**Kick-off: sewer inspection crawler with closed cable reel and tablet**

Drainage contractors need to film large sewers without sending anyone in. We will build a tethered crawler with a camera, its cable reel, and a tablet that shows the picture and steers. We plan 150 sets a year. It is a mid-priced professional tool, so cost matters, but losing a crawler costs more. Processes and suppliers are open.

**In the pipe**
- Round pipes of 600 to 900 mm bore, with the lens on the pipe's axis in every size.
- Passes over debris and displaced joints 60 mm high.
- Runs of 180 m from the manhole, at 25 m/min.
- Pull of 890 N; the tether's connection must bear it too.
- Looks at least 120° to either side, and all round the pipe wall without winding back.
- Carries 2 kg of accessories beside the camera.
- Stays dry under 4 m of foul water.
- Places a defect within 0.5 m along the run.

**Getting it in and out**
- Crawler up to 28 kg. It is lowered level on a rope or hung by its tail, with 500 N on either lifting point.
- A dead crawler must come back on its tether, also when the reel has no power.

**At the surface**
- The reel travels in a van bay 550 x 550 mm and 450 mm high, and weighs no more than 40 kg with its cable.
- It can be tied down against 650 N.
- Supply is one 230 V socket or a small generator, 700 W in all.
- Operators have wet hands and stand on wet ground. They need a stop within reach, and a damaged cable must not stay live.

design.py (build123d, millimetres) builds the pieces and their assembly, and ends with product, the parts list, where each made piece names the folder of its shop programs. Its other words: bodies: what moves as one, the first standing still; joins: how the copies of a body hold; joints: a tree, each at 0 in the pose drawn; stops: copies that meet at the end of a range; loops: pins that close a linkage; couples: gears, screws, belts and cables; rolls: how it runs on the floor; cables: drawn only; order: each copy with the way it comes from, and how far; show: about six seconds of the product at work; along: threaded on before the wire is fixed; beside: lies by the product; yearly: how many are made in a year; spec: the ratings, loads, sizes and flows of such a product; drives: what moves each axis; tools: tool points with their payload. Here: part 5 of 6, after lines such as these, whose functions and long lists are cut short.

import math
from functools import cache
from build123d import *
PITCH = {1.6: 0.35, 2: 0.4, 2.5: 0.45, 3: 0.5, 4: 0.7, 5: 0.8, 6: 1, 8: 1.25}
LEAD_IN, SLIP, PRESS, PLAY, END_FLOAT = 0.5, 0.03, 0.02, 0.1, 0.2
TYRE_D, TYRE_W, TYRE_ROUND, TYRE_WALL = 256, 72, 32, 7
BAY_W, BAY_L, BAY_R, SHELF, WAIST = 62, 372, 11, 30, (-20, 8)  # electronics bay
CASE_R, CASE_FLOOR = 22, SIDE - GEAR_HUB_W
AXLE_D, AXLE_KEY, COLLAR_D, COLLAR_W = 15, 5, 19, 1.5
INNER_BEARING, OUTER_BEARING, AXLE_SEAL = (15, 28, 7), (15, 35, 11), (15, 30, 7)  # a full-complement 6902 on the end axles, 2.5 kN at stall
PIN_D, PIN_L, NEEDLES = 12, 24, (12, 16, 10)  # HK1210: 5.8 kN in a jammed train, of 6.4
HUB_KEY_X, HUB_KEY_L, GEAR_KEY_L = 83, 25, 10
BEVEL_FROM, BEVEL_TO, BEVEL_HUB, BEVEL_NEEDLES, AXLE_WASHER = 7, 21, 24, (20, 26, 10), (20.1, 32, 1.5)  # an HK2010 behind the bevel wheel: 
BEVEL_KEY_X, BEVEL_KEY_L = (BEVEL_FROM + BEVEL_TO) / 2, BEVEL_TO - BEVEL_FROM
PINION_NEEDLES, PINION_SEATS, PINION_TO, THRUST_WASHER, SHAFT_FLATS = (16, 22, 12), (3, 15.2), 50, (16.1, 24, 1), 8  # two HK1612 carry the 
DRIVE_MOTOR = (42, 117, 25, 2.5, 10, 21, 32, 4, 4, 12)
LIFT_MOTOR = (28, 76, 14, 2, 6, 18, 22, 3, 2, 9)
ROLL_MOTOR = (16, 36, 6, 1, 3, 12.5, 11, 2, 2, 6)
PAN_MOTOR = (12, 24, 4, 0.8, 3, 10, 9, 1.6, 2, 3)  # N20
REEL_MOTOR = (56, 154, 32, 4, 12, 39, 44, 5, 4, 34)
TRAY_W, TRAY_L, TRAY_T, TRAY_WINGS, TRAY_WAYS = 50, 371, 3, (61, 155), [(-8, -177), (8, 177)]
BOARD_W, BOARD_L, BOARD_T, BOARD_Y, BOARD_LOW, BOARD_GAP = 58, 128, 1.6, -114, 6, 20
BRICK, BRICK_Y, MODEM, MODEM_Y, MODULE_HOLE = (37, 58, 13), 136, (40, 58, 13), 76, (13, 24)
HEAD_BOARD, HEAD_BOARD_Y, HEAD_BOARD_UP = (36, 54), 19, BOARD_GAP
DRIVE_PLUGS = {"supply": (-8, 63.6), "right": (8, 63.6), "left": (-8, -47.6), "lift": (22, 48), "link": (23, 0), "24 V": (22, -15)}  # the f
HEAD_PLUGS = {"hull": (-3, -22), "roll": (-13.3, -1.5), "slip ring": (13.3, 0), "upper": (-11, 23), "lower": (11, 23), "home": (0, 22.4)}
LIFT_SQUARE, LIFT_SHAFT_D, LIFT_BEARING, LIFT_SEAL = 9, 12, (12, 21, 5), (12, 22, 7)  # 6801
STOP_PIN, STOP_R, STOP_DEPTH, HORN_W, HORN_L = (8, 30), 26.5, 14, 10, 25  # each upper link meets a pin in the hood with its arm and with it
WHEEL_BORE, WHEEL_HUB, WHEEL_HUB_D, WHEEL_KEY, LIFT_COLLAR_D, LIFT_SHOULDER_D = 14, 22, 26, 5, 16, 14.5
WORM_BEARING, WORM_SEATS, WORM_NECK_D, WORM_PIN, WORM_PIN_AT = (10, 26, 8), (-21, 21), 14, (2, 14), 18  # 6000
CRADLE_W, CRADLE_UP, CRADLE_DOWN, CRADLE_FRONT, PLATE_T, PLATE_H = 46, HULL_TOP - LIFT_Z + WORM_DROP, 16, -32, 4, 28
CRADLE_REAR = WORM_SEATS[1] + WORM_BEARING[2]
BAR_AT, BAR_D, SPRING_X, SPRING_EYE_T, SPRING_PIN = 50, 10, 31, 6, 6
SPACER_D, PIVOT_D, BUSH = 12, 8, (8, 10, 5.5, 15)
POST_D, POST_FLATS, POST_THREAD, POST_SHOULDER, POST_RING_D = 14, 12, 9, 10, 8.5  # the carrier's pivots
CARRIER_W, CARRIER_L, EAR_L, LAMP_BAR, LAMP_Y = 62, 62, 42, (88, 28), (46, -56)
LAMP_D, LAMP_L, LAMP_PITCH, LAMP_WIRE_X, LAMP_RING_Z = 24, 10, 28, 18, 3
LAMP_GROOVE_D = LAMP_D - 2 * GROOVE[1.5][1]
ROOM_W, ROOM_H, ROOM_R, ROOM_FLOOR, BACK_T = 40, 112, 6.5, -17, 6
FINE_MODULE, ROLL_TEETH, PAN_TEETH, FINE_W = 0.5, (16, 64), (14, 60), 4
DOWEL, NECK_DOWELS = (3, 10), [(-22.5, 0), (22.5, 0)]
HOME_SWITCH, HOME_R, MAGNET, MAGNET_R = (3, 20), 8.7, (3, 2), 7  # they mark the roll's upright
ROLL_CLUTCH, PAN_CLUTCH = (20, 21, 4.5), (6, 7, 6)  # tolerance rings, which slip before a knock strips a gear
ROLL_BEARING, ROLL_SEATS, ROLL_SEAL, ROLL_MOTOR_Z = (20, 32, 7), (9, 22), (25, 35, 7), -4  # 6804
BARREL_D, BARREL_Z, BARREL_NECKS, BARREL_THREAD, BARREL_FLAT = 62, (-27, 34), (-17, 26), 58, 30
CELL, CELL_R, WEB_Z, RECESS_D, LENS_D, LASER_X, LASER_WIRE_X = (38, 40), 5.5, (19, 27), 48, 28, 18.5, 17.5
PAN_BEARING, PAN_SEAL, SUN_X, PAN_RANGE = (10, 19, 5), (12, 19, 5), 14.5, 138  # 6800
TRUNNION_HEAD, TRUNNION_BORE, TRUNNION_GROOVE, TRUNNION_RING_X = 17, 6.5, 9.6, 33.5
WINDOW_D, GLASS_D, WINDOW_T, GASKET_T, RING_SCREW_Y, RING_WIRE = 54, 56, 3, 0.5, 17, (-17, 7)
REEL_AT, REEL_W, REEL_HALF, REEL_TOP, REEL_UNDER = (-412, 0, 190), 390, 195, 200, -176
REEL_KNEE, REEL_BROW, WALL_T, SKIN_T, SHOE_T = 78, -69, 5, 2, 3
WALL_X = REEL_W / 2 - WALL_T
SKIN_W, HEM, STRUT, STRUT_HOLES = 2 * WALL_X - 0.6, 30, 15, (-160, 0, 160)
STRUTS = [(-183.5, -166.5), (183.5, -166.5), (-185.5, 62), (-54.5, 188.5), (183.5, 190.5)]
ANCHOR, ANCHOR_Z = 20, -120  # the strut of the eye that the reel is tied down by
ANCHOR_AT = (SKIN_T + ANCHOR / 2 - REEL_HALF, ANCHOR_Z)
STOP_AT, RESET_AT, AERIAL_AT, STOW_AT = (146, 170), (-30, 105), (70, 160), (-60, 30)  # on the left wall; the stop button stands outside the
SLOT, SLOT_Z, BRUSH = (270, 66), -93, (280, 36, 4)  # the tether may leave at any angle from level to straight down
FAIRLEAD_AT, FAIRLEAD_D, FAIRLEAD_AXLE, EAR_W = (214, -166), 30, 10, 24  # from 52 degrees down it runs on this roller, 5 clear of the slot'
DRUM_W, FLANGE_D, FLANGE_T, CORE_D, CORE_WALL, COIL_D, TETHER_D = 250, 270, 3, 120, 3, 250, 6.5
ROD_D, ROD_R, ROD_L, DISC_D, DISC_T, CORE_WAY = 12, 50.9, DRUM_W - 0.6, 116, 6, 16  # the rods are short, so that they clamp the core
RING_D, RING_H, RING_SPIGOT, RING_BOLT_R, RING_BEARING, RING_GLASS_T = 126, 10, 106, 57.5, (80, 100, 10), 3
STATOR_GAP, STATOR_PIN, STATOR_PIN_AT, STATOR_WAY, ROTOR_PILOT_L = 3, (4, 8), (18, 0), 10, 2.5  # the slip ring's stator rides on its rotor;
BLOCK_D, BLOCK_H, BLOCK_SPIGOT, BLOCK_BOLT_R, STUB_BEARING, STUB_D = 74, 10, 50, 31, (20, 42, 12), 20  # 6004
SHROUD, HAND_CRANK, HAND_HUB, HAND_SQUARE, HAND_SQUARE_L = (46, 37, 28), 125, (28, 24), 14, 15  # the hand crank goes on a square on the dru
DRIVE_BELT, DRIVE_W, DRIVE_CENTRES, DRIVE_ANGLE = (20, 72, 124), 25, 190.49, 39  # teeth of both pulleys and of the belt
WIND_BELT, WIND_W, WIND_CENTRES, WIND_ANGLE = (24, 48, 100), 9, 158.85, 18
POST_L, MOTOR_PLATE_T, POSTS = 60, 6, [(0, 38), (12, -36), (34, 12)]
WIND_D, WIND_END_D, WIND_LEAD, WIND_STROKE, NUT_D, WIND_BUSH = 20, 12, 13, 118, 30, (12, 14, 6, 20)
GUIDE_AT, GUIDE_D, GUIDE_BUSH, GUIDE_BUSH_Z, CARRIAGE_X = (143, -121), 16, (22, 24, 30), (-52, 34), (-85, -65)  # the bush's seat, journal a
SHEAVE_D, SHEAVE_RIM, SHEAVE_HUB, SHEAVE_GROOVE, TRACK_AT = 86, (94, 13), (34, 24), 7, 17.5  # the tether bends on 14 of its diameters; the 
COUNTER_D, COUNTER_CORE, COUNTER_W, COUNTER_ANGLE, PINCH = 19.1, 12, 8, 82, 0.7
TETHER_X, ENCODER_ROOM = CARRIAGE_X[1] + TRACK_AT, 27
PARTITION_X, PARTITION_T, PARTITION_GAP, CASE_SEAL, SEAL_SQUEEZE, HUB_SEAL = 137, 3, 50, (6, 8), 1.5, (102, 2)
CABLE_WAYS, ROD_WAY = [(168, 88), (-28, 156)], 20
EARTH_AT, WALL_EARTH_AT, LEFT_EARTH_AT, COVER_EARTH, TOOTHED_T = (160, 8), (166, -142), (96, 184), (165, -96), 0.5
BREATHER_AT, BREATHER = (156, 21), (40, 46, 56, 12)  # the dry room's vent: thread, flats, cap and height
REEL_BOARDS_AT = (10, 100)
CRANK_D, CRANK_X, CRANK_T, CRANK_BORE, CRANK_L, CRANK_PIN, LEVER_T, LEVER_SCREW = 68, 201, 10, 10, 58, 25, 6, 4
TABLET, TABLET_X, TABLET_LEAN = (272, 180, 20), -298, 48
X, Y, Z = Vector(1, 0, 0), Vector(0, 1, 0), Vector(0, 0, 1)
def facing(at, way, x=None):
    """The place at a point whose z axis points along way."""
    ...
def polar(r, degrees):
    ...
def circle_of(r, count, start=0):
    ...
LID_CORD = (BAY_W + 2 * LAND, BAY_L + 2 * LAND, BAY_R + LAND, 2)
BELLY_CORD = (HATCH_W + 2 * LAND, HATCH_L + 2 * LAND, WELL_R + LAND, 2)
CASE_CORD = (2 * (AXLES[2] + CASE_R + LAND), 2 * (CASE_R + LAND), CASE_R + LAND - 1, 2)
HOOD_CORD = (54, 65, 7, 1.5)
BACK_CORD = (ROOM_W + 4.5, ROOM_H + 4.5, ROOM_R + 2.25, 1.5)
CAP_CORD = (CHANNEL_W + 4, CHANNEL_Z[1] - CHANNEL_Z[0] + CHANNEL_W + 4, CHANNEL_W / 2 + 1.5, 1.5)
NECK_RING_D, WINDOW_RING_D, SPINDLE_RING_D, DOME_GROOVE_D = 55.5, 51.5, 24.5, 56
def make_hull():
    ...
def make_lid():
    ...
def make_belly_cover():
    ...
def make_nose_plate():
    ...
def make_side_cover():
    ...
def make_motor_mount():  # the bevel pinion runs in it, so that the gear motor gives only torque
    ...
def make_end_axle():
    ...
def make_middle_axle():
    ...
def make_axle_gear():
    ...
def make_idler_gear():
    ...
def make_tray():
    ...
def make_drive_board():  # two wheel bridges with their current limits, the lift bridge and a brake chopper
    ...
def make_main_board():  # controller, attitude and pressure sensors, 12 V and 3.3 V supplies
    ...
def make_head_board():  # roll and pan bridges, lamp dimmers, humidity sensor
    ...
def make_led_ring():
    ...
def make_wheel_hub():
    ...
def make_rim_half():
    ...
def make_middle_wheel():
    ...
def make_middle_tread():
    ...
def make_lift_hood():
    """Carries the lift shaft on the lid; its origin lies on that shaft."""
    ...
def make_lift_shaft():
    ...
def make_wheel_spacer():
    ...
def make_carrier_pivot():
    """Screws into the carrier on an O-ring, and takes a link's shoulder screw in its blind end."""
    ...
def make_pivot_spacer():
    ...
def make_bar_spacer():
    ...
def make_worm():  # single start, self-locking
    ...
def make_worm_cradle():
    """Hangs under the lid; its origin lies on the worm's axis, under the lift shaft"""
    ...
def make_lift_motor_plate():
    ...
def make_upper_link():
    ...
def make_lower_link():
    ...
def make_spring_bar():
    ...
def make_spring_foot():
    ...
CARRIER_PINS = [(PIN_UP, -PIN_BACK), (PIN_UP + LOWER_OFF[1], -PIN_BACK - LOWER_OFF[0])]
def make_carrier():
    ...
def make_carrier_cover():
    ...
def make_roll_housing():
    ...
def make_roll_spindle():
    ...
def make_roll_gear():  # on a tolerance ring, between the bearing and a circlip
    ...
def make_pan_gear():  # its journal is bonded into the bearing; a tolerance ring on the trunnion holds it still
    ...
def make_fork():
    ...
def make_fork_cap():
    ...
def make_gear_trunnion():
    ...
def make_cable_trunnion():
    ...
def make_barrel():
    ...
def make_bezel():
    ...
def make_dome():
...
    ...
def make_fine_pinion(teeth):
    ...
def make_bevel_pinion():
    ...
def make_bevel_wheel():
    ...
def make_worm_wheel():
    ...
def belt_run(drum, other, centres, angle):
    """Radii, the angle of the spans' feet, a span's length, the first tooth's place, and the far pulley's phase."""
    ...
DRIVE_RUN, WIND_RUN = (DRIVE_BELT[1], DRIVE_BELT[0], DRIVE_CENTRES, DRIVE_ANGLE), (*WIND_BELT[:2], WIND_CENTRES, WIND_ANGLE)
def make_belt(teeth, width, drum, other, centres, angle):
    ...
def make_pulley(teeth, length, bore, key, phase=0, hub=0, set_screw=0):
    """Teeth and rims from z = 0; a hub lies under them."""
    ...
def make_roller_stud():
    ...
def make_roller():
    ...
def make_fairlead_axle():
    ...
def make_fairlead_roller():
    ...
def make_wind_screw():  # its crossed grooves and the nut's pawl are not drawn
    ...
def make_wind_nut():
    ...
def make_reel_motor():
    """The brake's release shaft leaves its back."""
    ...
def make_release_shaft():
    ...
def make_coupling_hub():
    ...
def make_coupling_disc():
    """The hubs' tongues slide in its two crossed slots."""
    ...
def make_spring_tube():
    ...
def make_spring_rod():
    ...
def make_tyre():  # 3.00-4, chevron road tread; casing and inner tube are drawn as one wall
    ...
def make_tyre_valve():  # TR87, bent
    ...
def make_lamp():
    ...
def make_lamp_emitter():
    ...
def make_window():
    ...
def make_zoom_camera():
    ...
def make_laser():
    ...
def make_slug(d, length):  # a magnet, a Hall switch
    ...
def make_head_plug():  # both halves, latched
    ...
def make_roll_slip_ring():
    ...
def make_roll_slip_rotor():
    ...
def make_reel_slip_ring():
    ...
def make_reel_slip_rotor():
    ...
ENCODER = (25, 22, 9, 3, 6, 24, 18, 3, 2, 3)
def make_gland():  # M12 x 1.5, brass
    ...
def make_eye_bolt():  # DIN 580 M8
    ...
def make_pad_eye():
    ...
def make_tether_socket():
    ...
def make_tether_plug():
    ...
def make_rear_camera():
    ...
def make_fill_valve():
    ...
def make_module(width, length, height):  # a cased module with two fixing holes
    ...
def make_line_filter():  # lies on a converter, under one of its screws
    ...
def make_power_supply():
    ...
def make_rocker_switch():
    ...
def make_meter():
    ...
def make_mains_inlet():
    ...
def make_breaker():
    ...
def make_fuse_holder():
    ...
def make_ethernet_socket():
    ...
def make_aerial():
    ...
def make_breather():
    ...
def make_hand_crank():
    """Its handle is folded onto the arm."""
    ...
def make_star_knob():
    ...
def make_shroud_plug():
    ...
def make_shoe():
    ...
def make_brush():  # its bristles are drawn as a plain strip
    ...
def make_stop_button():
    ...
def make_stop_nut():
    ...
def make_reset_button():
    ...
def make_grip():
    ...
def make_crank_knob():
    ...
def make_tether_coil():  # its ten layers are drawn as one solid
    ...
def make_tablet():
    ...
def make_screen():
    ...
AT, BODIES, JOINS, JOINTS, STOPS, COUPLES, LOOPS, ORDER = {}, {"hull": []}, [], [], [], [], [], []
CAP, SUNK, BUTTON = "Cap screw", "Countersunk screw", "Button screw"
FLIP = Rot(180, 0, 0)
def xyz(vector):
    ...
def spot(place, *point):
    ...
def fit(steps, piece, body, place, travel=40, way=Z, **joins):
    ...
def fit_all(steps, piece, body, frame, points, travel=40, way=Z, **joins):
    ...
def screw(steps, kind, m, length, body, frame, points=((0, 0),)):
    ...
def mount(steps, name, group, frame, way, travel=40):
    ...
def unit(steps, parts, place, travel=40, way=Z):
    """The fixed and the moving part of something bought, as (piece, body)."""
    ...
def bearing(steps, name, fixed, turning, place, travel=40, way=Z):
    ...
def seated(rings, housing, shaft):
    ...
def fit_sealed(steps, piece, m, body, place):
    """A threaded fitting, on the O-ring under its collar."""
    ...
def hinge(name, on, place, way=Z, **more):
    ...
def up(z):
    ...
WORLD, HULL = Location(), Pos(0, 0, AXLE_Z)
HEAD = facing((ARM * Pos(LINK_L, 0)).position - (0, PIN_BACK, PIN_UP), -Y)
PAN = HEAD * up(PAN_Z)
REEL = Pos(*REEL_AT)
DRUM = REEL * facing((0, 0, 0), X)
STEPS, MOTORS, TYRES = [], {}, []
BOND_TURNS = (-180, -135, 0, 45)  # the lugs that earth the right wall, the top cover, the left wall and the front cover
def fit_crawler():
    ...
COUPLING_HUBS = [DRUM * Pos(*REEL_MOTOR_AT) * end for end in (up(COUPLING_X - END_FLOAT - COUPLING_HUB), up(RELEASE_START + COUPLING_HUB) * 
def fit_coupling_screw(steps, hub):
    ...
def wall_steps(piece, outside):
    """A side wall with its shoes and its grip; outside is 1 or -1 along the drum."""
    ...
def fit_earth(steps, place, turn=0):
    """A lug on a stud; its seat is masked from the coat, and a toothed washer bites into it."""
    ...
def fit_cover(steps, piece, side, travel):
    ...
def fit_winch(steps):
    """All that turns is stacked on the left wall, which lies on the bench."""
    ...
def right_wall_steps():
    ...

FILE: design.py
def fit_reel():
    (steps, _), outside, left = wall_steps("Left wall", -1), DRUM * up(REEL_W / 2), DRUM * up(-REEL_W / 2)
    fit(steps, "Stop button", "reel", left * Pos(*STOP_AT) * FLIP, 60)
    fit(steps, "Stop button nut", "reel", DRUM * Pos(*STOP_AT, -WALL_X), 60)
    fit(steps, "Reset button", "reel", left * Pos(*RESET_AT) * FLIP, 45)
    fit(steps, "Reset button nut", "reel", DRUM * Pos(*RESET_AT, -WALL_X), 45)
    fit_sealed(steps, "Aerial", 12, "reel", left * Pos(*AERIAL_AT) * FLIP)
    screw(steps, SUNK, 4, 12, "reel", left * Pos(*LEFT_EARTH_AT) * FLIP)
    fit_earth(steps, DRUM * Pos(*LEFT_EARTH_AT, -WALL_X), -90)
    fit_all(steps, "Strut", "reel", REEL, [(0, y, z) for y, z in STRUTS], way=X)
    fit(steps, "Anchor strut", "reel", REEL * Pos(0, *ANCHOR_AT), way=X)
    screw(steps, BUTTON, 6, 16, "reel", left * FLIP, [(y, -z) for y, z in [*STRUTS, ANCHOR_AT]])
    fit_winch(steps)
    mount(steps, "right wall", right_wall_steps(), DRUM, Z, 100)
    screw(steps, BUTTON, 6, 16, "reel", outside, [*STRUTS, ANCHOR_AT, GUIDE_AT])
    fit_coupling_screw(steps, COUPLING_HUBS[1])
    ring = []
    housing = fit(ring, "Bearing ring", "reel", outside)
    seated(bearing(ring, "6816", "reel", "drum", DRUM * up(WALL_X), way=-Z), housing, "Hollow hub-1")
    mount(steps, "bearing ring", ring, DRUM, Z)
    window = fit(steps, "Ring window", "reel", outside * up(RING_H), 15)
    screw(steps, BUTTON, 4, 20, "reel", outside * up(RING_H + RING_GLASS_T), circle_of(RING_BOLT_R, 4, 45))
    JOINS.append([fit(steps, "Stator grommet", "reel", outside * Pos(*STATOR_PIN_AT, RING_H + RING_GLASS_T), 15, press=window), "Reel slip ring-1", "press"])
    crank = DRUM * Pos(*REEL_MOTOR_AT, CRANK_X)
    fit(steps, "Key 3x8", "brake release", crank * up(CRANK_T / 2), 15, X)
    fit(steps, "Crank disc", "brake release", crank, 20)
    fit(steps, "Crank lever", "brake release", crank * up(CRANK_T), 15)
    screw(steps, BUTTON, LEVER_SCREW, 12, "brake release", crank * up(CRANK_T + LEVER_T), [(0, 0), (0, -CRANK_PIN)])
    fit(steps, "Crank knob", "brake release", crank * Pos(0, -CRANK_L, CRANK_T + LEVER_T), 15)
    fit_cover(steps, "Front cover", -1, 180)
    fit(steps, "Eye bolt", "reel", REEL * facing((0, -REEL_HALF, ANCHOR_Z), -Y), 25)
    rear, cover = REEL * facing((0, REEL_HALF, SLOT_Z), Y), fit_cover(steps, "Top cover", 1, 280)
    fit_all(steps, "Brush strip", "reel", rear, [(0, s * (BRUSH[1] + TETHER_D + 2) / 2) for s in (1, -1)], 15, glue=cover)  # they wipe the tether and keep fingers out
    fairlead = DRUM * Pos(*FAIRLEAD_AT)
    unit(steps, [("Fairlead axle", "reel"), ("Fairlead roller", "fairlead")], fairlead, 40, X)
    hinge("fairlead", "reel", fairlead)
    for end in (fairlead, fairlead * FLIP):
        screw(steps, BUTTON, 6, 16, "reel", end * up(REEL_W / 2))
    screw(steps, BUTTON, 4, 12, "reel", REEL * up(REEL_TOP), [(x, y) for x in STRUT_HOLES for y, z in STRUTS[3:]])
    under, floor_screws = REEL * up(REEL_UNDER - SKIN_T) * Rot(0, 180, 0), [(x, y) for x in STRUT_HOLES for y, z in STRUTS[:2]]
    fit(steps, "Drip tray", "reel", REEL * up(REEL_UNDER - SKIN_T), 25, -Z)
    fit_all(steps, "Toothed washer M4", "reel", under, floor_screws, 15)
    screw(steps, BUTTON, 4, 12, "reel", under * up(TOOTHED_T), floor_screws)
    stow = left * Pos(*STOW_AT) * FLIP  # the hand crank is kept here, and goes on the drum only with the brake released
    fit(steps, "Hand crank", "reel", stow, 15)
    fit(steps, "Star knob", "reel", stow * up(HAND_HUB[1]))
    mount(STEPS, "reel", steps, WORLD, -X)
    lean = Pos(TABLET_X, -REEL_HALF - polar(TABLET[1], TABLET_LEAN)[0], 0) * Rot(TABLET_LEAN, 0, 0) * Pos(0, TABLET[1] / 2)
    JOINS.append([*unit(STEPS, [("Tablet", "reel"), ("Tablet screen", "reel")], lean), "glue"])


fit_crawler()
JOINTS.append({"name": "payout", "type": "slide", "on": "hull", "moves": "reel", "at": [REEL_AT[0], 0, 0], "axis": [0, 1, 0], "range": [0, 500], "loose": True})
hinge("drum", "reel", DRUM)
fit_reel()
ORDER.extend(STEPS)

if __name__ == "__main__":
    assembly = Compound(children=[
        *[at * make_hull() for at in AT["Hull"]],  # Hull
        *[at * make_lid() for at in AT["Lid"]],  # Lid
        *[at * make_belly_cover() for at in AT["Belly cover"]],  # Belly cover
        *[at * make_nose_plate() for at in AT["Nose plate"]],  # Nose plate
        *[at * make_side_cover() for at in AT["Side cover"]],  # Side cover
        *[at * make_motor_mount() for at in AT["Motor mount"]],  # Motor mount
        *[at * make_wheel_hub() for at in AT["Wheel hub"]],  # Wheel hub
        *[at * make_middle_wheel() for at in AT["Middle wheel"]],  # Middle wheel
        *[at * make_lift_hood() for at in AT["Lift hood"]],  # Lift hood
        *[at * make_worm_cradle() for at in AT["Worm cradle"]],  # Worm cradle
        *[at * make_lift_motor_plate() for at in AT["Lift motor plate"]],  # Lift motor plate
        *[at * make_carrier_cover() for at in AT["Carrier cover"]],  # Carrier cover
        *[at * make_roll_housing() for at in AT["Roll housing"]],  # Roll housing
        *[at * make_fork() for at in AT["Fork"]],  # Fork
        *[at * make_fork_cap() for at in AT["Fork cap"]],  # Fork cap
        *[at * make_strut() for at in AT["Strut"]],  # Strut
        *[at * make_anchor_strut() for at in AT["Anchor strut"]],  # Anchor strut
        *[at * make_drum_core() for at in AT["Drum core"]],  # Drum core
        *[at * make_drum_rod() for at in AT["Drum rod"]],  # Drum rod
        *[at * make_hollow_hub() for at in AT["Hollow hub"]],  # Hollow hub
        *[at * make_drive_hub() for at in AT["Drive hub"]],  # Drive hub
        *[at * make_bearing_ring() for at in AT["Bearing ring"]],  # Bearing ring
        *[at * make_bearing_block() for at in AT["Bearing block"]],  # Bearing block
        *[at * make_reel_motor_plate() for at in AT["Reel motor plate"]],  # Reel motor plate
        *[at * make_counter_wheel() for at in AT["Counter wheel"]],  # Counter wheel
        *[at * make_crank_disc() for at in AT["Crank disc"]],  # Crank disc
        *[at * make_crank_lever() for at in AT["Crank lever"]],  # Crank lever
        *[at * make_wheel_spacer() for at in AT["Wheel spacer"]],  # Wheel spacer
        *[at * make_carriage() for at in AT["Carriage"]],  # Carriage
        *[at * make_level_wind_cap() for at in AT["Level-wind cap"]],  # Level-wind cap
        *[at * make_carrier() for at in AT["Carrier"]],  # Carrier
        *[at * make_carrier_pivot() for at in AT["Carrier pivot"]],  # Carrier pivot
        *[at * make_rim_half() for at in AT["Rim half"]],  # Rim half
        *[at * make_barrel() for at in AT["Barrel"]],  # Barrel
        *[at * make_bezel() for at in AT["Bezel"]],  # Bezel
        *[at * make_dome() for at in AT["Dome"]],  # Dome
        *[at * make_end_axle() for at in AT["End axle"]],  # End axle
        *[at * make_middle_axle() for at in AT["Middle axle"]],  # Middle axle
        *[at * make_lift_shaft() for at in AT["Lift shaft"]],  # Lift shaft
        *[at * make_spring_bar() for at in AT["Spring bar"]],  # Spring bar
        *[at * make_axle_gear() for at in AT["Axle gear"]],  # Axle gear
        *[at * make_idler_gear() for at in AT["Idler gear"]],  # Idler gear
        *[at * make_pivot_spacer() for at in AT["Pivot spacer"]],  # Pivot spacer
        *[at * make_bar_spacer() for at in AT["Bar spacer"]],  # Bar spacer
        *[at * make_spring_foot() for at in AT["Spring foot"]],  # Spring foot
        *[at * make_roll_spindle() for at in AT["Roll spindle"]],  # Roll spindle
        *[at * make_gear_trunnion() for at in AT["Gear trunnion"]],  # Gear trunnion
        *[at * make_cable_trunnion() for at in AT["Cable trunnion"]],  # Cable trunnion
        *[at * make_guide_rod() for at in AT["Guide rod"]],  # Guide rod
        *[at * make_release_rod() for at in AT["Release rod"]],  # Release rod
        *[at * make_drum_stub() for at in AT["Drum stub"]],  # Drum stub
        *[at * make_upper_link() for at in AT["Upper link"]],  # Upper link
        *[at * make_lower_link() for at in AT["Lower link"]],  # Lower link
        *[at * make_pan_bracket() for at in AT["Pan bracket"]],  # Pan bracket
        *[at * make_worm() for at in AT["Worm"]],  # Worm
        *[at * make_roll_gear() for at in AT["Roll gear"]],  # Roll gear
        *[at * make_pan_gear() for at in AT["Pan gear"]],  # Pan gear
        *[at * make_guide_bush() for at in AT["Guide bush"]],  # Guide bush
        *[at * make_tray() for at in AT["Tray"]],  # Tray
        *[at * make_right_wall() for at in AT["Right wall"]],  # Right wall
        *[at * make_left_wall() for at in AT["Left wall"]],  # Left wall
        *[at * make_drip_tray() for at in AT["Drip tray"]],  # Drip tray
        *[at * make_partition() for at in AT["Partition"]],  # Partition
        *[at * make_drum_flange() for at in AT["Drum flange"]],  # Drum flange
        *[at * make_front_cover() for at in AT["Front cover"]],  # Front cover
        *[at * make_top_cover() for at in AT["Top cover"]],  # Top cover
        *[at * make_switch_panel() for at in AT["Switch panel"]],  # Switch panel
        *[at * make_middle_tread() for at in AT["Middle tread"]],  # Middle tread
        *[at * make_counter_tyre() for at in AT["Counter tyre"]],  # Counter tyre
        *[at * make_hub_seal() for at in AT["Hub seal"]],  # Hub seal
        *[at * make_case_seal() for at in AT["Case seal"]],  # Case seal
        *[at * make_ring_window() for at in AT["Ring window"]],  # Ring window
        *[at * make_tether_sheave() for at in AT["Tether sheave"]],  # Tether sheave
        *[at * make_drive_board() for at in AT["Drive board"]],  # Drive board
        *[at * make_main_board() for at in AT["Main board"]],  # Main board
        *[at * make_head_board() for at in AT["Head board"]],  # Head board
        *[at * make_led_ring() for at in AT["LED ring"]],  # LED ring
        *[at * make_outer_ring(*INNER_BEARING) for at in AT["Bearing 6902 outer ring"]],  # Bearing 6902 outer ring
        *[at * make_inner_ring(*INNER_BEARING) for at in AT["Bearing 6902 inner ring"]],  # Bearing 6902 inner ring
        *[at * make_outer_ring(*OUTER_BEARING) for at in AT["Bearing 6202 outer ring"]],  # Bearing 6202 outer ring
        *[at * make_inner_ring(*OUTER_BEARING) for at in AT["Bearing 6202 inner ring"]],  # Bearing 6202 inner ring
        *[at * make_outer_ring(*LIFT_BEARING) for at in AT["Bearing 6801 outer ring"]],  # Bearing 6801 outer ring
        *[at * make_inner_ring(*LIFT_BEARING) for at in AT["Bearing 6801 inner ring"]],  # Bearing 6801 inner ring
        *[at * make_outer_ring(*WORM_BEARING) for at in AT["Bearing 6000 outer ring"]],  # Bearing 6000 outer ring
        *[at * make_inner_ring(*WORM_BEARING) for at in AT["Bearing 6000 inner ring"]],  # Bearing 6000 inner ring
        *[at * make_outer_ring(*PAN_BEARING) for at in AT["Bearing 6800 outer ring"]],  # Bearing 6800 outer ring
        *[at * make_inner_ring(*PAN_BEARING) for at in AT["Bearing 6800 inner ring"]],  # Bearing 6800 inner ring
        *[at * make_outer_ring(*ROLL_BEARING) for at in AT["Bearing 6804 outer ring"]],  # Bearing 6804 outer ring
        *[at * make_inner_ring(*ROLL_BEARING) for at in AT["Bearing 6804 inner ring"]],  # Bearing 6804 inner ring
        *[at * make_outer_ring(*STUB_BEARING) for at in AT["Bearing 6004 outer ring"]],  # Bearing 6004 outer ring
        *[at * make_inner_ring(*STUB_BEARING) for at in AT["Bearing 6004 inner ring"]],  # Bearing 6004 inner ring
        *[at * make_outer_ring(*RING_BEARING) for at in AT["Bearing 6816 outer ring"]],  # Bearing 6816 outer ring
        *[at * make_inner_ring(*RING_BEARING) for at in AT["Bearing 6816 inner ring"]],  # Bearing 6816 inner ring
        *[at * make_double_seal(*AXLE_SEAL) for at in AT["Axle seal"]],  # Axle seal
        *[at * make_double_seal(*LIFT_SEAL) for at in AT["Lift seal"]],  # Lift seal
        *[at * make_double_seal(*ROLL_SEAL) for at in AT["Roll seal"]],  # Roll seal
        *[at * make_shaft_seal(*PAN_SEAL) for at in AT["Pan seal"]],  # Pan seal
        *[at * make_cord(*LID_CORD) for at in AT["Lid cord"]],  # Lid cord
        *[at * make_cord(*BELLY_CORD) for at in AT["Belly cord"]],  # Belly cord
        *[at * make_cord(*CASE_CORD) for at in AT["Gear case cord"]],  # Gear case cord
        *[at * make_cord(*HOOD_CORD) for at in AT["Hood cord"]],  # Hood cord
        *[at * make_cord(*BACK_CORD) for at in AT["Carrier cord"]],  # Carrier cord
        *[at * make_cord(*CAP_CORD) for at in AT["Fork cap cord"]],  # Fork cap cord
        *[at * make_o_ring(WINDOW_RING_D) for at in AT["Window O-ring"]],  # Window O-ring
        *[at * make_o_ring(NECK_RING_D) for at in AT["Neck O-ring"]],  # Neck O-ring
        *[at * make_o_ring(SPINDLE_RING_D) for at in AT["Spindle O-ring"]],  # Spindle O-ring
        *[at * make_o_ring(DOME_GROOVE_D + 1.5) for at in AT["Dome O-ring"]],  # Dome O-ring
        *[at * make_o_ring(TRUNNION_GROOVE + 1.5) for at in AT["Trunnion O-ring"]],  # Trunnion O-ring
        *[at * make_o_ring(POST_RING_D) for at in AT["Pivot O-ring"]],  # Pivot O-ring
        *[at * make_o_ring(LAMP_GROOVE_D + 1.5) for at in AT["Lamp O-ring"]],  # Lamp O-ring
        *[at * make_o_ring(11.5) for at in AT["Fitting O-ring 10"]],  # Fitting O-ring 10
        *[at * make_o_ring(13.5) for at in AT["Fitting O-ring 12"]],  # Fitting O-ring 12
        *[at * make_o_ring(21.5) for at in AT["Fitting O-ring 20"]],  # Fitting O-ring 20
        *[at * make_o_ring(41.5) for at in AT["Fitting O-ring 40"]],  # Fitting O-ring 40
        *[at * make_key(AXLE_D, AXLE_KEY, GEAR_KEY_L) for at in AT["Key 5x10"]],  # Key 5x10
        *[at * make_key(AXLE_D, AXLE_KEY, HUB_KEY_L) for at in AT["Key 5x25"]],  # Key 5x25
        *[at * make_key(WIND_END_D, 4, 20) for at in AT["Key 4x20"]],  # Key 4x20
        *[at * make_key(CRANK_BORE, 3, 8) for at in AT["Key 3x8"]],  # Key 3x8
        *[at * make_key(STUB_D, 6, STUB_KEY[1] - STUB_KEY[0]) for at in AT["Key 6x80"]],  # Key 6x80
        *[at * make_key(AXLE_D, AXLE_KEY, BEVEL_KEY_L, Rectangle) for at in AT["Key 5x14"]],  # Key 5x14
        *[at * make_key(WHEEL_BORE, WHEEL_KEY, WHEEL_HUB, Rectangle) for at in AT["Key 5x22"]],  # Key 5x22
        *[at * make_spring_pin(*WORM_PIN) for at in AT["Spring pin 2x14"]],  # Spring pin 2x14
        *[at * make_circlip(14.3, 1, 2.2) for at in AT["Circlip 15"]],  # Circlip 15
        *[at * make_circlip(19, 1.2, 2.6) for at in AT["Circlip 20"]],  # Circlip 20
        *[at * make_ring(20.1, 28, 2) for at in AT["Shim ring 20"]],  # Shim ring 20
        *[at * make_ring(5.3, 15, 1.2) for at in AT["Washer M5"]],  # Washer M5
        *[at * make_ring(6.4, 12, 1.6) for at in AT["Plain washer M6"]],  # Plain washer M6
        *[at * make_earth_stud() for at in AT["Earth stud"]],  # Earth stud
        *[at * make_p_clip() for at in AT["Tether clip"]],  # Tether clip
        *[at * make_flanged_bush(11, CORE_WAY + 0.4, 4.3, 20) for at in AT["Core grommet"]],  # Core grommet
        *[at * make_flanged_bush(11.5, CORE_WAY + 0.4, 5, 20) for at in AT["Partition grommet"]],  # Partition grommet
        *[at * make_flanged_bush(15.4, ROD_WAY + 0.4, 5, 25) for at in AT["Rod grommet"]],  # Rod grommet
        *[at * make_flanged_bush(STATOR_PIN[0] - 0.2, STATOR_WAY + 0.4, 5, 13) for at in AT["Stator grommet"]],  # Stator grommet
        *[at * make_ring(4, 5.2, WEB_Z[1] - WEB_Z[0]) for at in AT["Lead sleeve"]],  # Lead sleeve
        *[at * make_nut(4, 7, 3.2) for at in AT["Nut M4"]],  # Nut M4
        *[at * make_ring(3.2, 6, 0.4) for at in AT["Toothed washer M3"]],  # Toothed washer M3
        *[at * make_ring(4.3, 8, TOOTHED_T) for at in AT["Toothed washer M4"]],  # Toothed washer M4
        *[at * make_earth_lug() for at in AT["Earth lug"]],  # Earth lug
        *[at * make_lock_nut(6, 10, 5.2, 7) for at in AT["Lock nut M6"]],  # Lock nut M6
        *[at * make_lock_nut(5, 8, 4.7, 6.2) for at in AT["Lock nut M5"]],  # Lock nut M5
        *[at * make_dowel(PIN_D, PIN_L) for at in AT["Idler pin"]],  # Idler pin
        *[at * make_dowel(*STOP_PIN) for at in AT["Stop pin"]],  # Stop pin
        *[at * make_dowel(*DOWEL) for at in AT["Dowel 3x10"]],  # Dowel 3x10
        *[at * make_needle_bearing(*NEEDLES) for at in AT["Needle bearing"]],  # Needle bearing
        *[at * make_needle_bearing(*PINION_NEEDLES) for at in AT["Pinion bearing"]],  # Pinion bearing
        *[at * make_ring(*THRUST_WASHER) for at in AT["Thrust washer"]],  # Thrust washer
        *[at * make_needle_bearing(*BEVEL_NEEDLES) for at in AT["Bevel wheel bearing"]],  # Bevel wheel bearing
        *[at * make_ring(AXLE_D, BEVEL_NEEDLES[0], CASE_FLOOR - BEVEL_TO) for at in AT["Bevel wheel race"]],  # Bevel wheel race
        *[at * make_ring(*AXLE_WASHER) for at in AT["Axle thrust washer"]],  # Axle thrust washer
        *[at * make_tolerance_ring(*ROLL_CLUTCH) for at in AT["Roll clutch ring"]],  # Roll clutch ring
        *[at * make_tolerance_ring(*PAN_CLUTCH) for at in AT["Pan clutch ring"]],  # Pan clutch ring
        *[at * make_flanged_bush(*BUSH) for at in AT["Pivot bush"]],  # Pivot bush
        *[at * make_flanged_bush(*WIND_BUSH) for at in AT["Level-wind bush"]],  # Level-wind bush
        *[at * make_shoulder_screw(PIVOT_D, 16, 6, 11) for at in AT["Shoulder screw 8x16"]],  # Shoulder screw 8x16
        *[at * make_shoulder_screw(PIVOT_D, POST_SHOULDER, 6, 11) for at in AT["Shoulder screw 8x10"]],  # Shoulder screw 8x10
        *[at * make_shoulder_screw(SPRING_PIN, 8, 5, 9.5) for at in AT["Shoulder screw 6x8"]],  # Shoulder screw 6x8
        *[at * make_standoff(3, 5.5, BOARD_LOW, 6) for at in AT["Standoff M3x6"]],  # Standoff M3x6
        *[at * make_standoff(3, 5.5, BOARD_GAP, 6) for at in AT["Standoff M3x20"]],  # Standoff M3x20
        *[at * make_standoff(6, 10, POST_L) for at in AT["Motor post"]],  # Motor post
        *[at * make_standoff(4, 7, PARTITION_GAP) for at in AT["Partition post"]],  # Partition post
        *[at * make_gear_motor(*DRIVE_MOTOR) for at in AT["Drive motor"]],  # Drive motor
        *[at * make_motor_shaft(*DRIVE_MOTOR, flats=SHAFT_FLATS) for at in AT["Drive motor shaft"]],  # Drive motor shaft
        *[at * make_gear_motor(*LIFT_MOTOR) for at in AT["Lift motor"]],  # Lift motor
        *[at * make_motor_shaft(*LIFT_MOTOR, pin=(WORM_PIN[0], CRADLE_REAR + PLATE_T - WORM_PIN_AT)) for at in AT["Lift motor shaft"]],  # Lift motor shaft
        *[at * make_gear_motor(*ROLL_MOTOR) for at in AT["Roll motor"]],  # Roll motor
        *[at * make_motor_shaft(*ROLL_MOTOR) for at in AT["Roll motor shaft"]],  # Roll motor shaft
        *[at * make_reel_motor() for at in AT["Reel motor"]],  # Reel motor
        *[at * make_motor_shaft(*REEL_MOTOR, key=4) for at in AT["Reel motor shaft"]],  # Reel motor shaft
        *[at * make_release_shaft() for at in AT["Brake release shaft"]],  # Brake release shaft
        *[at * make_pan_motor() for at in AT["Pan motor"]],  # Pan motor
        *[at * make_motor_shaft(*PAN_MOTOR) for at in AT["Pan motor shaft"]],  # Pan motor shaft
        *[at * make_gear_motor(*ENCODER) for at in AT["Encoder"]],  # Encoder
        *[at * make_motor_shaft(*ENCODER) for at in AT["Encoder shaft"]],  # Encoder shaft
        *[at * make_fine_pinion(ROLL_TEETH[0]) for at in AT["Roll pinion"]],  # Roll pinion
        *[at * make_fine_pinion(PAN_TEETH[0]) for at in AT["Pan pinion"]],  # Pan pinion
        *[at * make_bevel_pinion() for at in AT["Bevel pinion"]],  # Bevel pinion
        *[at * make_bevel_wheel() for at in AT["Bevel wheel"]],  # Bevel wheel
        *[at * make_worm_wheel() for at in AT["Worm wheel"]],  # Worm wheel
        *[at * make_pulley(DRIVE_BELT[1], DRIVE_L, STUB_D, 6) for at in AT["Pulley 72"]],  # Pulley 72
        *[at * make_pulley(WIND_BELT[0], WIND_L, STUB_D, 6, hub=31) for at in AT["Pulley 24"]],  # Pulley 24
        *[at * make_pulley(WIND_BELT[1], WIND_L, WIND_END_D, 4, -belt_run(*WIND_RUN)[-1], hub=34) for at in AT["Pulley 48"]],  # Pulley 48
        *[at * make_pulley(DRIVE_BELT[0], DRIVE_L, REEL_MOTOR[4], 4, -belt_run(*DRIVE_RUN)[-1], hub=23, set_screw=3) for at in AT["Pulley 20"]],  # Pulley 20
        *[at * make_belt(DRIVE_BELT[2], DRIVE_W, *DRIVE_RUN) for at in AT["Drive belt"]],  # Drive belt
        *[at * make_belt(WIND_BELT[2], WIND_W, *WIND_RUN) for at in AT["Level-wind belt"]],  # Level-wind belt
        *[at * make_roller_stud() for at in AT["Belt roller stud"]],  # Belt roller stud
        *[at * make_roller() for at in AT["Belt roller"]],  # Belt roller
        *[at * make_fairlead_axle() for at in AT["Fairlead axle"]],  # Fairlead axle
        *[at * make_fairlead_roller() for at in AT["Fairlead roller"]],  # Fairlead roller
        *[at * make_coupling_hub() for at in AT["Release coupling hub"]],  # Release coupling hub
        *[at * make_coupling_disc() for at in AT["Release coupling disc"]],  # Release coupling disc
        *[at * make_wind_screw() for at in AT["Level-wind screw"]],  # Level-wind screw
        *[at * make_wind_nut() for at in AT["Level-wind nut"]],  # Level-wind nut
        *[at * make_spring_tube() for at in AT["Gas spring tube"]],  # Gas spring tube
        *[at * make_spring_rod() for at in AT["Gas spring rod"]],  # Gas spring rod
        *[at * make_tyre() for at in AT["Tyre"]],  # Tyre
        *[at * make_tyre_valve() for at in AT["Tyre valve"]],  # Tyre valve
        *[at * make_lamp() for at in AT["Lamp"]],  # Lamp
        *[at * make_lamp_emitter() for at in AT["Lamp emitter"]],  # Lamp emitter
        *[at * make_ring(WINDOW_D - 4, BARREL_THREAD, GASKET_T) for at in AT["Window gasket"]],  # Window gasket
        *[at * make_flanged_bush(3.3, 5.08, 12.5, 8) for at in AT["Lead bush"]],  # Lead bush
        *[at * make_window() for at in AT["Window"]],  # Window
        *[at * make_zoom_camera() for at in AT["Zoom camera"]],  # Zoom camera
        *[at * make_laser() for at in AT["Laser"]],  # Laser
        *[at * make_slug(*HOME_SWITCH) for at in AT["Home switch"]],  # Home switch
        *[at * make_slug(*MAGNET) for at in AT["Home magnet"]],  # Home magnet
        *[at * make_head_plug() for at in AT["Head plug"]],  # Head plug
        *[at * make_roll_slip_ring() for at in AT["Roll slip ring"]],  # Roll slip ring
        *[at * make_roll_slip_rotor() for at in AT["Roll slip ring rotor"]],  # Roll slip ring rotor
        *[at * make_reel_slip_ring() for at in AT["Reel slip ring"]],  # Reel slip ring
        *[at * make_reel_slip_rotor() for at in AT["Reel slip ring rotor"]],  # Reel slip ring rotor
        *[at * make_gland() for at in AT["Cable gland"]],  # Cable gland
        *[at * make_eye_bolt() for at in AT["Eye bolt"]],  # Eye bolt
        *[at * make_pad_eye() for at in AT["Pad eye"]],  # Pad eye

        *[at * make_tether_socket() for at in AT["Tether socket"]],  # Tether socket
        *[at * make_tether_plug() for at in AT["Tether plug"]],  # Tether plug
        *[at * make_rear_camera() for at in AT["Rear camera"]],  # Rear camera
        *[at * make_fill_valve() for at in AT["Fill valve"]],  # Fill valve
        *[at * make_module(*BRICK) for at in AT["Converter"]],  # Converter
        *[at * make_line_filter() for at in AT["Line filter"]],  # Line filter
        *[at * make_module(*MODEM) for at in AT["Modem"]],  # Modem
        *[at * make_module(*MODEM) for at in AT["Radio"]],  # Radio
        *[at * make_aerial() for at in AT["Aerial"]],  # Aerial
        *[at * make_ethernet_socket() for at in AT["Ethernet socket"]],  # Ethernet socket
        *[at * make_module(*MODEM) for at in AT["Stop relay"]],  # Stop relay
        *[at * make_module(*MODEM) for at in AT["Insulation monitor"]],  # Insulation monitor
        *[at * make_fuse_holder() for at in AT["Tether fuse"]],  # Tether fuse
        *[at * make_power_supply() for at in AT["Power supply"]],  # Power supply
        *[at * make_rocker_switch() for at in AT["Mains switch"]],  # Mains switch
        *[at * make_meter() for at in AT["Meter"]],  # Meter
        *[at * make_mains_inlet() for at in AT["Mains inlet"]],  # Mains inlet
        *[at * make_breaker() for at in AT["Residual-current breaker"]],  # Residual-current breaker
        *[at * make_stop_button() for at in AT["Stop button"]],  # Stop button
        *[at * make_stop_nut() for at in AT["Stop button nut"]],  # Stop button nut
        *[at * make_reset_button() for at in AT["Reset button"]],  # Reset button
        *[at * make_nut(16, 18, 3) for at in AT["Reset button nut"]],  # Reset button nut
        *[at * make_breather() for at in AT["Breather"]],  # Breather
        *[at * make_nut(BREATHER[0], BREATHER[1], 5) for at in AT["Breather nut"]],  # Breather nut
        *[at * make_grip() for at in AT["Grip"]],  # Grip
        *[at * make_shoe() for at in AT["Shoe"]],  # Shoe
        *[at * make_brush() for at in AT["Brush strip"]],  # Brush strip
        *[at * make_crank_knob() for at in AT["Crank knob"]],  # Crank knob
        *[at * make_hand_crank() for at in AT["Hand crank"]],  # Hand crank
        *[at * make_star_knob() for at in AT["Star knob"]],  # Star knob
        *[at * make_shroud_plug() for at in AT["Shroud plug"]],  # Shroud plug
        *[at * make_tether_coil() for at in AT["Tether"]],  # Tether
        *[at * make_tablet() for at in AT["Tablet"]],  # Tablet
        *[at * make_screen() for at in AT["Tablet screen"]],  # Tablet screen
        *[at * make_button_screw(3, 8) for at in AT["Button screw M3x8"]],  # Button screw M3x8
        *[at * make_button_screw(3, 6) for at in AT["Button screw M3x6"]],  # Button screw M3x6
        *[at * make_button_screw(4, 12) for at in AT["Button screw M4x12"]],  # Button screw M4x12
        *[at * make_button_screw(4, 20) for at in AT["Button screw M4x20"]],  # Button screw M4x20
        *[at * make_button_screw(4, 8) for at in AT["Button screw M4x8"]],  # Button screw M4x8
        *[at * make_button_screw(5, 10) for at in AT["Button screw M5x10"]],  # Button screw M5x10
        *[at * make_button_screw(5, 12) for at in AT["Button screw M5x12"]],  # Button screw M5x12
        *[at * make_button_screw(6, 16) for at in AT["Button screw M6x16"]],  # Button screw M6x16
        *[at * make_cap_screw(1.6, 5) for at in AT["Cap screw M1.6x5"]],  # Cap screw M1.6x5
        *[at * make_cap_screw(2, 16) for at in AT["Cap screw M2x16"]],  # Cap screw M2x16
        *[at * make_cap_screw(3, 10) for at in AT["Cap screw M3x10"]],  # Cap screw M3x10
        *[at * make_cap_screw(3, 16) for at in AT["Cap screw M3x16"]],  # Cap screw M3x16
        *[at * make_cap_screw(3, 25) for at in AT["Cap screw M3x25"]],  # Cap screw M3x25
        *[at * make_cap_screw(3, 30) for at in AT["Cap screw M3x30"]],  # Cap screw M3x30
        *[at * make_cap_screw(3, 6) for at in AT["Cap screw M3x6"]],  # Cap screw M3x6
        *[at * make_cap_screw(3, 8) for at in AT["Cap screw M3x8"]],  # Cap screw M3x8
        *[at * make_cap_screw(4, 10) for at in AT["Cap screw M4x10"]],  # Cap screw M4x10
        *[at * make_cap_screw(4, 16) for at in AT["Cap screw M4x16"]],  # Cap screw M4x16
        *[at * make_cap_screw(4, 20) for at in AT["Cap screw M4x20"]],  # Cap screw M4x20
        *[at * make_cap_screw(4, 30) for at in AT["Cap screw M4x30"]],  # Cap screw M4x30
        *[at * make_cap_screw(4, 45) for at in AT["Cap screw M4x45"]],  # Cap screw M4x45
        *[at * make_cap_screw(4, 6) for at in AT["Cap screw M4x6"]],  # Cap screw M4x6
        *[at * make_cap_screw(5, 12) for at in AT["Cap screw M5x12"]],  # Cap screw M5x12
        *[at * make_cap_screw(5, 16) for at in AT["Cap screw M5x16"]],  # Cap screw M5x16
        *[at * make_cap_screw(5, 20) for at in AT["Cap screw M5x20"]],  # Cap screw M5x20
        *[at * make_cap_screw(6, 20) for at in AT["Cap screw M6x20"]],  # Cap screw M6x20
        *[at * make_sunk_screw(2.5, 8) for at in AT["Countersunk screw M2.5x8"]],  # Countersunk screw M2.5x8
        *[at * make_sunk_screw(2, 6) for at in AT["Countersunk screw M2x6"]],  # Countersunk screw M2x6
        *[at * make_sunk_screw(3, 10) for at in AT["Countersunk screw M3x10"]],  # Countersunk screw M3x10
        *[at * make_sunk_screw(3, 12) for at in AT["Countersunk screw M3x12"]],  # Countersunk screw M3x12
        *[at * make_sunk_screw(3, 8) for at in AT["Countersunk screw M3x8"]],  # Countersunk screw M3x8
        *[at * make_sunk_screw(4, 12) for at in AT["Countersunk screw M4x12"]],  # Countersunk screw M4x12
        *[at * make_sunk_screw(4, 14) for at in AT["Countersunk screw M4x14"]],  # Countersunk screw M4x14
        *[at * make_sunk_screw(4, 16) for at in AT["Countersunk screw M4x16"]],  # Countersunk screw M4x16
        *[at * make_sunk_screw(5, 20) for at in AT["Countersunk screw M5x20"]],  # Countersunk screw M5x20
        *[at * make_sunk_screw(6, 16) for at in AT["Countersunk screw M6x16"]],  # Countersunk screw M6x16
        *[at * make_set_screw(3, 4) for at in AT["Set screw M3x4"]],  # Set screw M3x4
        *[at * make_set_screw(4, 12) for at in AT["Set screw M4x12"]],  # Set screw M4x12
    ])

ALLOY, SHEET, STAINLESS = "aluminium 6061-T6", "aluminium 5052-H32", "stainless steel 303"


def made(folder, material, finish, **more):
    return {"folder": folder, "material": material, "finish": finish, **more}


def bought(name, material, finish, grams, *threads, **more):
    return {"bought": name, "material": material, "finish": finish, "grams": grams, **({"threads": list(threads)} if threads else {}), **more}


def thread(m, start, end, pitch=None, male=True, x=0, y=0):
    return {"male": male, "d": m, "pitch": pitch or PITCH[m], "from": [x, y, start], "to": [x, y, end]}


def taps(m, points, z, depth):
    return [thread(m, z, z - depth, None, False, x, y) for x, y in points]


def motor_taps(motor):
    return taps(motor[7], circle_of(motor[6] / 2, motor[8]), 0, 2 * motor[7])


def drive(joint, rated, peak, speed, **more):
    return {"joint": joint, "by": MOTORS[joint], "rated": rated, "peak": peak, "speed": speed, **more}


def lead(d, colour, *stretches):
    """A cable through stretches of (body, frame, points); it passes each point midway between the directions in and out."""
    points = [(body, Vector(spot(frame, *p))) for body, frame, *way in stretches for p in way]
    steps = [(b[1] - a[1]).normalized() for a, b in zip(points, points[1:])]
    ways = [(a + b).normalized() for a, b in zip(steps[:1] + steps, steps + steps[-1:])]
    return {"d": d, "finish": f"{colour} rubber", "through": [[body, xyz(p), xyz(way)] for (body, p), way in zip(points, ways)]}


def in_hull(d, colour, *points):
    return lead(d, colour, ("hull", HULL, *points))


def in_carrier(d, colour, *points):
    return lead(d, colour, ("carrier", HEAD, *points))


def in_barrel(d, colour, *points):
    return lead(d, colour, ("camera pan", PAN, *points))


def in_reel(d, colour, *points):
    return lead(d, colour, ("reel", DRUM, *points))


def pair(cable, other="black"):
    """Two cores side by side along a cable's way."""
    cores = []
    for side, finish in ((0.5, cable["finish"]), (-0.5, f"{other} rubber")):
        through = [[body, xyz(Vector(at) + Vector(way).cross(Vector(4, 3, 5)).normalized() * side * cable["d"]), way] for body, at, way in cable["through"]]
        cores.append({**cable, "finish": finish, "through": through})
    return cores


def beside(points, off=(0, 1.5, 1.5)):
    return [tuple(Vector(p) + off) for p in points[:-1]] + points[-1:]


def hull_plug(at, z):
    return at[0], BOARD_Y + at[1], SHELF + TRAY_T + z


def reel_plug(at, z):
    return REEL_BOARDS_AT[0] - at[1], REEL_BOARDS_AT[1] + at[0], PARTITION_X + PARTITION_T + z


def head_plug(name):
    return -HEAD_PLUGS[name][0], HEAD_BOARD_Y + HEAD_PLUGS[name][1], ROOM_FLOOR - HEAD_BOARD_UP - BOARD_T - PLUG_H


def level_plug(name, place):
    """The mouth of a level socket on the drive board, and the back of its plug."""
    x, y = DRIVE_PLUGS[name]
    return [place((x, y + math.copysign(out, y)), BOARD_LOW + BOARD_T + 2.6) for out in (0, 12)]


def on_sheave(*angles):
    return [(*tuple(Vector(GUIDE_AT) + polar((SHEAVE_D + TETHER_D) / 2 + PLAY, angle))[:2], TETHER_X) for angle in angles]


PLUG_H = 3
DRIVE_TOP, MAIN_TOP = BOARD_LOW + BOARD_T + PLUG_H, BOARD_LOW + 2 * BOARD_T + BOARD_GAP + PLUG_H
LINKS, LINK_WAY_UP = [DRIVE_PLUGS["link"], DRIVE_PLUGS["24 V"]], [(27, 19), (30, 26), (30, 31), (26, 35)]
LAMP_WIRES = (-LAMP_WIRE_X, 0, LAMP_WIRE_X)
RIGHT_WAY = [(7, -22, 40), (7, 20, 39), (23.5, 50, 37), (25, 66, 37), (25, 148, 37), (24, 163, 38), (17, 175, 41), (8, 176, 32), (7, 175, 18.5)]
LEFT_WAY = [(-8, -181, 37), (-8, -179, 30), (-7, -176, 18.5)]
LIFT_WAY = [(12.5, -26, 40), (11, 16, 39), (27, 44, 44), (27, 90, 58), (12.5, 114, 61)]
REAR_WAY = [(130, 90, 156), (158, 88, 156), (*CABLE_WAYS[0], 146), (*CABLE_WAYS[0], 130)]
REEL_MOTOR_WAY = [*REAR_WAY, (166, 91, 100), (163, 97, 80), (160, 101, MOTOR_BACK)]
FRONT_WAY = [(*CABLE_WAYS[1], 146), (*CABLE_WAYS[1], 128), (-38, 170, 90), (-40, 172, -80)]
BONDS = [tuple(Vector(EARTH_AT) + polar(16, 90 + turn) + (0, 0, PARTITION_X + PARTITION_T + TOOTHED_T + 6 + 0.8 * k)) for k, turn in enumerate(BOND_TURNS)]
COVER_LUG = (REEL_HALF - SKIN_T - TOOTHED_T - 2, COVER_EARTH[1] + 16, COVER_EARTH[0])
FEED_WAY = [(-130, 84, 167), (-124, 76, 176), (-60, 60, 178), (30, 56, 178)]


def run(distance, **more):
    turn = math.degrees(distance / (TYRE_D / 2))
    return {"right rear axle": turn, "left rear axle": -turn, "payout": distance, "drum": math.degrees(distance / (COIL_D / 2)), "sheave": -math.degrees(distance / (SHEAVE_D / 2)), "counter": math.degrees(distance / (COUNTER_D / 2)), **more}


product = {
    "name": "Sewer inspection crawler with cable reel and tablet",
    "yearly": 150,
    "pieces": {
        "Hull": made("hull", ALLOY, "aluminium"),
        "Lid": made("lid", ALLOY, "aluminium"),
        "Belly cover": made("belly_cover", ALLOY, "aluminium"),
        "Nose plate": made("nose_plate", ALLOY, "aluminium"),
        "Side cover": made("side_cover", ALLOY, "aluminium"),
        "Motor mount": made("motor_mount", ALLOY, "aluminium"),
        "Wheel hub": made("wheel_hub", ALLOY, "aluminium"),
        "Middle wheel": made("middle_wheel", ALLOY, "aluminium"),
        "Lift hood": made("lift_hood", ALLOY, "aluminium"),
        "Worm cradle": made("worm_cradle", ALLOY, "aluminium"),
        "Lift motor plate": made("lift_motor_plate", ALLOY, "aluminium"),
        "Carrier cover": made("carrier_cover", ALLOY, "aluminium"),
        "Roll housing": made("roll_housing", ALLOY, "aluminium"),
        "Fork": made("fork", ALLOY, "aluminium"),
        "Fork cap": made("fork_cap", ALLOY, "aluminium"),
        "Strut": made("strut", ALLOY, "aluminium"),
        "Anchor strut": made("anchor_strut", ALLOY, "aluminium"),
        "Drum core": made("drum_core", ALLOY, "aluminium"),
        "Drum rod": made("drum_rod", ALLOY, "aluminium"),
        "Hollow hub": made("hollow_hub", ALLOY, "aluminium"),
        "Drive hub": made("drive_hub", ALLOY, "aluminium"),
        "Bearing ring": made("bearing_ring", ALLOY, "aluminium"),
        "Bearing block": made("bearing_block", ALLOY, "aluminium"),
        "Reel motor plate": made("reel_motor_plate", ALLOY, "aluminium"),
        "Counter wheel": made("counter_wheel", ALLOY, "aluminium"),
        "Crank disc": made("crank_disc", ALLOY, "aluminium"),
        "Crank lever": made("crank_lever", ALLOY, "aluminium"),
        "Wheel spacer": made("wheel_spacer", ALLOY, "aluminium"),
        "Carriage": made("carriage", ALLOY, "aluminium"),
        "Level-wind cap": made("level_wind_cap", ALLOY, "aluminium"),
        "Carrier": made("carrier", ALLOY, "aluminium", threads=[{"male": False, "d": 6, "pitch": 1, "from": [s * CARRIER_W / 2, y, z], "to": [s * ROOM_W / 2, y, z]} for s in (1, -1) for y, z in CARRIER_PINS]),
        "Carrier pivot": made("carrier_pivot", STAINLESS, "stainless steel", threads=[thread(6, -1.5, -POST_THREAD)]),
        "Rim half": made("rim_half", ALLOY, "#c8861e paint"),
        "Barrel": made("barrel", ALLOY, "aluminium", threads=[thread(BARREL_THREAD, BARREL_Z[0], BARREL_NECKS[0] - 3, 1), thread(BARREL_THREAD, BARREL_NECKS[1] + 2, BARREL_Z[1], 1)]),
        "Bezel": made("bezel", ALLOY, "aluminium", threads=[thread(BARREL_THREAD, BARREL_NECKS[1], BARREL_Z[1] + 1, 1, False)]),
        "Dome": made("dome", ALLOY, "aluminium", threads=[thread(BARREL_THREAD, BARREL_Z[0] - 1, BARREL_NECKS[0] - 4, 1, False)]),
        "End axle": made("end_axle", "stainless steel 420", "stainless steel"),
        "Middle axle": made("middle_axle", "stainless steel 420", "stainless steel"),
        "Lift shaft": made("lift_shaft", "stainless steel 420", "stainless steel"),
        "Spring bar": made("spring_bar", "stainless steel 420", "stainless steel"),
        "Axle gear": made("axle_gear", "case-hardening steel 16MnCr5", "steel"),
        "Idler gear": made("idler_gear", "case-hardening steel 16MnCr5", "steel"),
        "Pivot spacer": made("pivot_spacer", STAINLESS, "stainless steel"),
        "Bar spacer": made("bar_spacer", STAINLESS, "stainless steel"),
        "Spring foot": made("spring_foot", STAINLESS, "stainless steel"),
        "Roll spindle": made("roll_spindle", "stainless steel 420", "stainless steel"),
        "Gear trunnion": made("gear_trunnion", "stainless steel 420", "stainless steel"),
        "Cable trunnion": made("cable_trunnion", "stainless steel 420", "stainless steel"),
        "Guide rod": made("guide_rod", STAINLESS, "stainless steel"),
        "Release rod": made("release_rod", STAINLESS, "stainless steel"),
        "Drum stub": made("drum_stub", STAINLESS, "stainless steel"),
        "Upper link": made("upper_link", "stainless steel 304", "stainless steel"),
        "Lower link": made("lower_link", "stainless steel 304", "stainless steel"),
        "Pan bracket": made("pan_bracket", ALLOY, "aluminium"),
        "Worm": made("worm", "alloy steel 42CrMo4", "steel"),
        "Roll gear": made("roll_gear", "brass C360", "brass"),
        "Pan gear": made("pan_gear", "brass C360", "brass"),
        "Guide bush": made("guide_bush", "phosphor bronze", "bronze"),
        "Tray": made("tray", SHEET, "aluminium"),
        "Right wall": made("right_wall", SHEET, "aluminium"),
        "Left wall": made("left_wall", SHEET, "aluminium"),
        "Drip tray": made("drip_tray", SHEET, "aluminium"),
        "Partition": made("partition", SHEET, "aluminium"),
        "Drum flange": made("drum_flange", SHEET, "aluminium"),
        "Front cover": made("front_cover", SHEET, "#c9ccd4 paint"),
        "Top cover": made("top_cover", SHEET, "#c9ccd4 paint"),
        "Switch panel": made("switch_panel", SHEET, "black paint"),
        "Middle tread": made("middle_tread", "rubber NBR", "black rubber"),
        "Counter tyre": made("counter_tyre", "rubber NBR", "black rubber"),
        "Hub seal": made("hub_seal", "rubber NBR", "black rubber"),
        "Case seal": made("case_seal", "foam", "black rubber"),
        "Ring window": made("ring_window", "acrylic", "clear"),
        "Tether sheave": made("tether_sheave", "acetal (POM)", "black plastic"),
        "Drive board": made("drive_board", "FR4", "green plastic"),
        "Main board": made("main_board", "FR4", "green plastic"),
        "Head board": made("head_board", "FR4", "green plastic"),
        "LED ring": made("led_ring", "FR4", "black plastic"),
        "Bearing 6902 outer ring": bought("full-complement ball bearing 6902 MAX-2RS, 15 x 28 x 7", "bearing steel", "steel", 12),
        "Bearing 6902 inner ring": bought("full-complement ball bearing 6902 MAX-2RS, 15 x 28 x 7", "bearing steel", "steel", 6),
        "Bearing 6202 outer ring": {"bought": "BEARING 6202", "finish": "steel"},
        "Bearing 6202 inner ring": {"bought": "BEARING 6202", "finish": "steel"},
        "Bearing 6801 outer ring": {"bought": "BEARING 6801", "finish": "steel"},
        "Bearing 6801 inner ring": {"bought": "BEARING 6801", "finish": "steel"},
        "Bearing 6000 outer ring": {"bought": "BEARING 6000", "finish": "steel"},
        "Bearing 6000 inner ring": {"bought": "BEARING 6000", "finish": "steel"},
        "Bearing 6800 outer ring": {"bought": "BEARING 6800", "finish": "steel"},
        "Bearing 6800 inner ring": {"bought": "BEARING 6800", "finish": "steel"},
        "Bearing 6804 outer ring": {"bought": "BEARING 6804", "finish": "steel"},
        "Bearing 6804 inner ring": {"bought": "BEARING 6804", "finish": "steel"},
        "Bearing 6004 outer ring": {"bought": "BEARING 6004", "finish": "steel"},
        "Bearing 6004 inner ring": {"bought": "BEARING 6004", "finish": "steel"},
        "Bearing 6816 outer ring": bought("thin section ball bearing 6816-2RS, 80 x 100 x 10", "bearing steel", "steel", 90),
        "Bearing 6816 inner ring": bought("thin section ball bearing 6816-2RS, 80 x 100 x 10", "bearing steel", "steel", 60),
        "Axle seal": bought("radial shaft seal DC 15 x 30 x 7, two sprung lips, NBR, stainless springs", "rubber NBR", "black rubber", 8),
        "Lift seal": bought("radial shaft seal DC 12 x 22 x 7, two sprung lips, NBR, stainless springs", "rubber NBR", "black rubber", 4.5),
        "Roll seal": bought("radial shaft seal DC 25 x 35 x 7, two sprung lips, NBR, stainless springs", "rubber NBR", "black rubber", 7),
        "Pan seal": bought("radial shaft seal TC 12 x 19 x 5, NBR, stainless spring", "rubber NBR", "black rubber", 1.5),
        "Lid cord": bought("O-ring of 2 mm cord, NBR 70, for the lid", "rubber NBR", "black rubber", 3.3),
        "Belly cord": bought("O-ring of 2 mm cord, NBR 70, for the belly", "rubber NBR", "black rubber", 2.2),
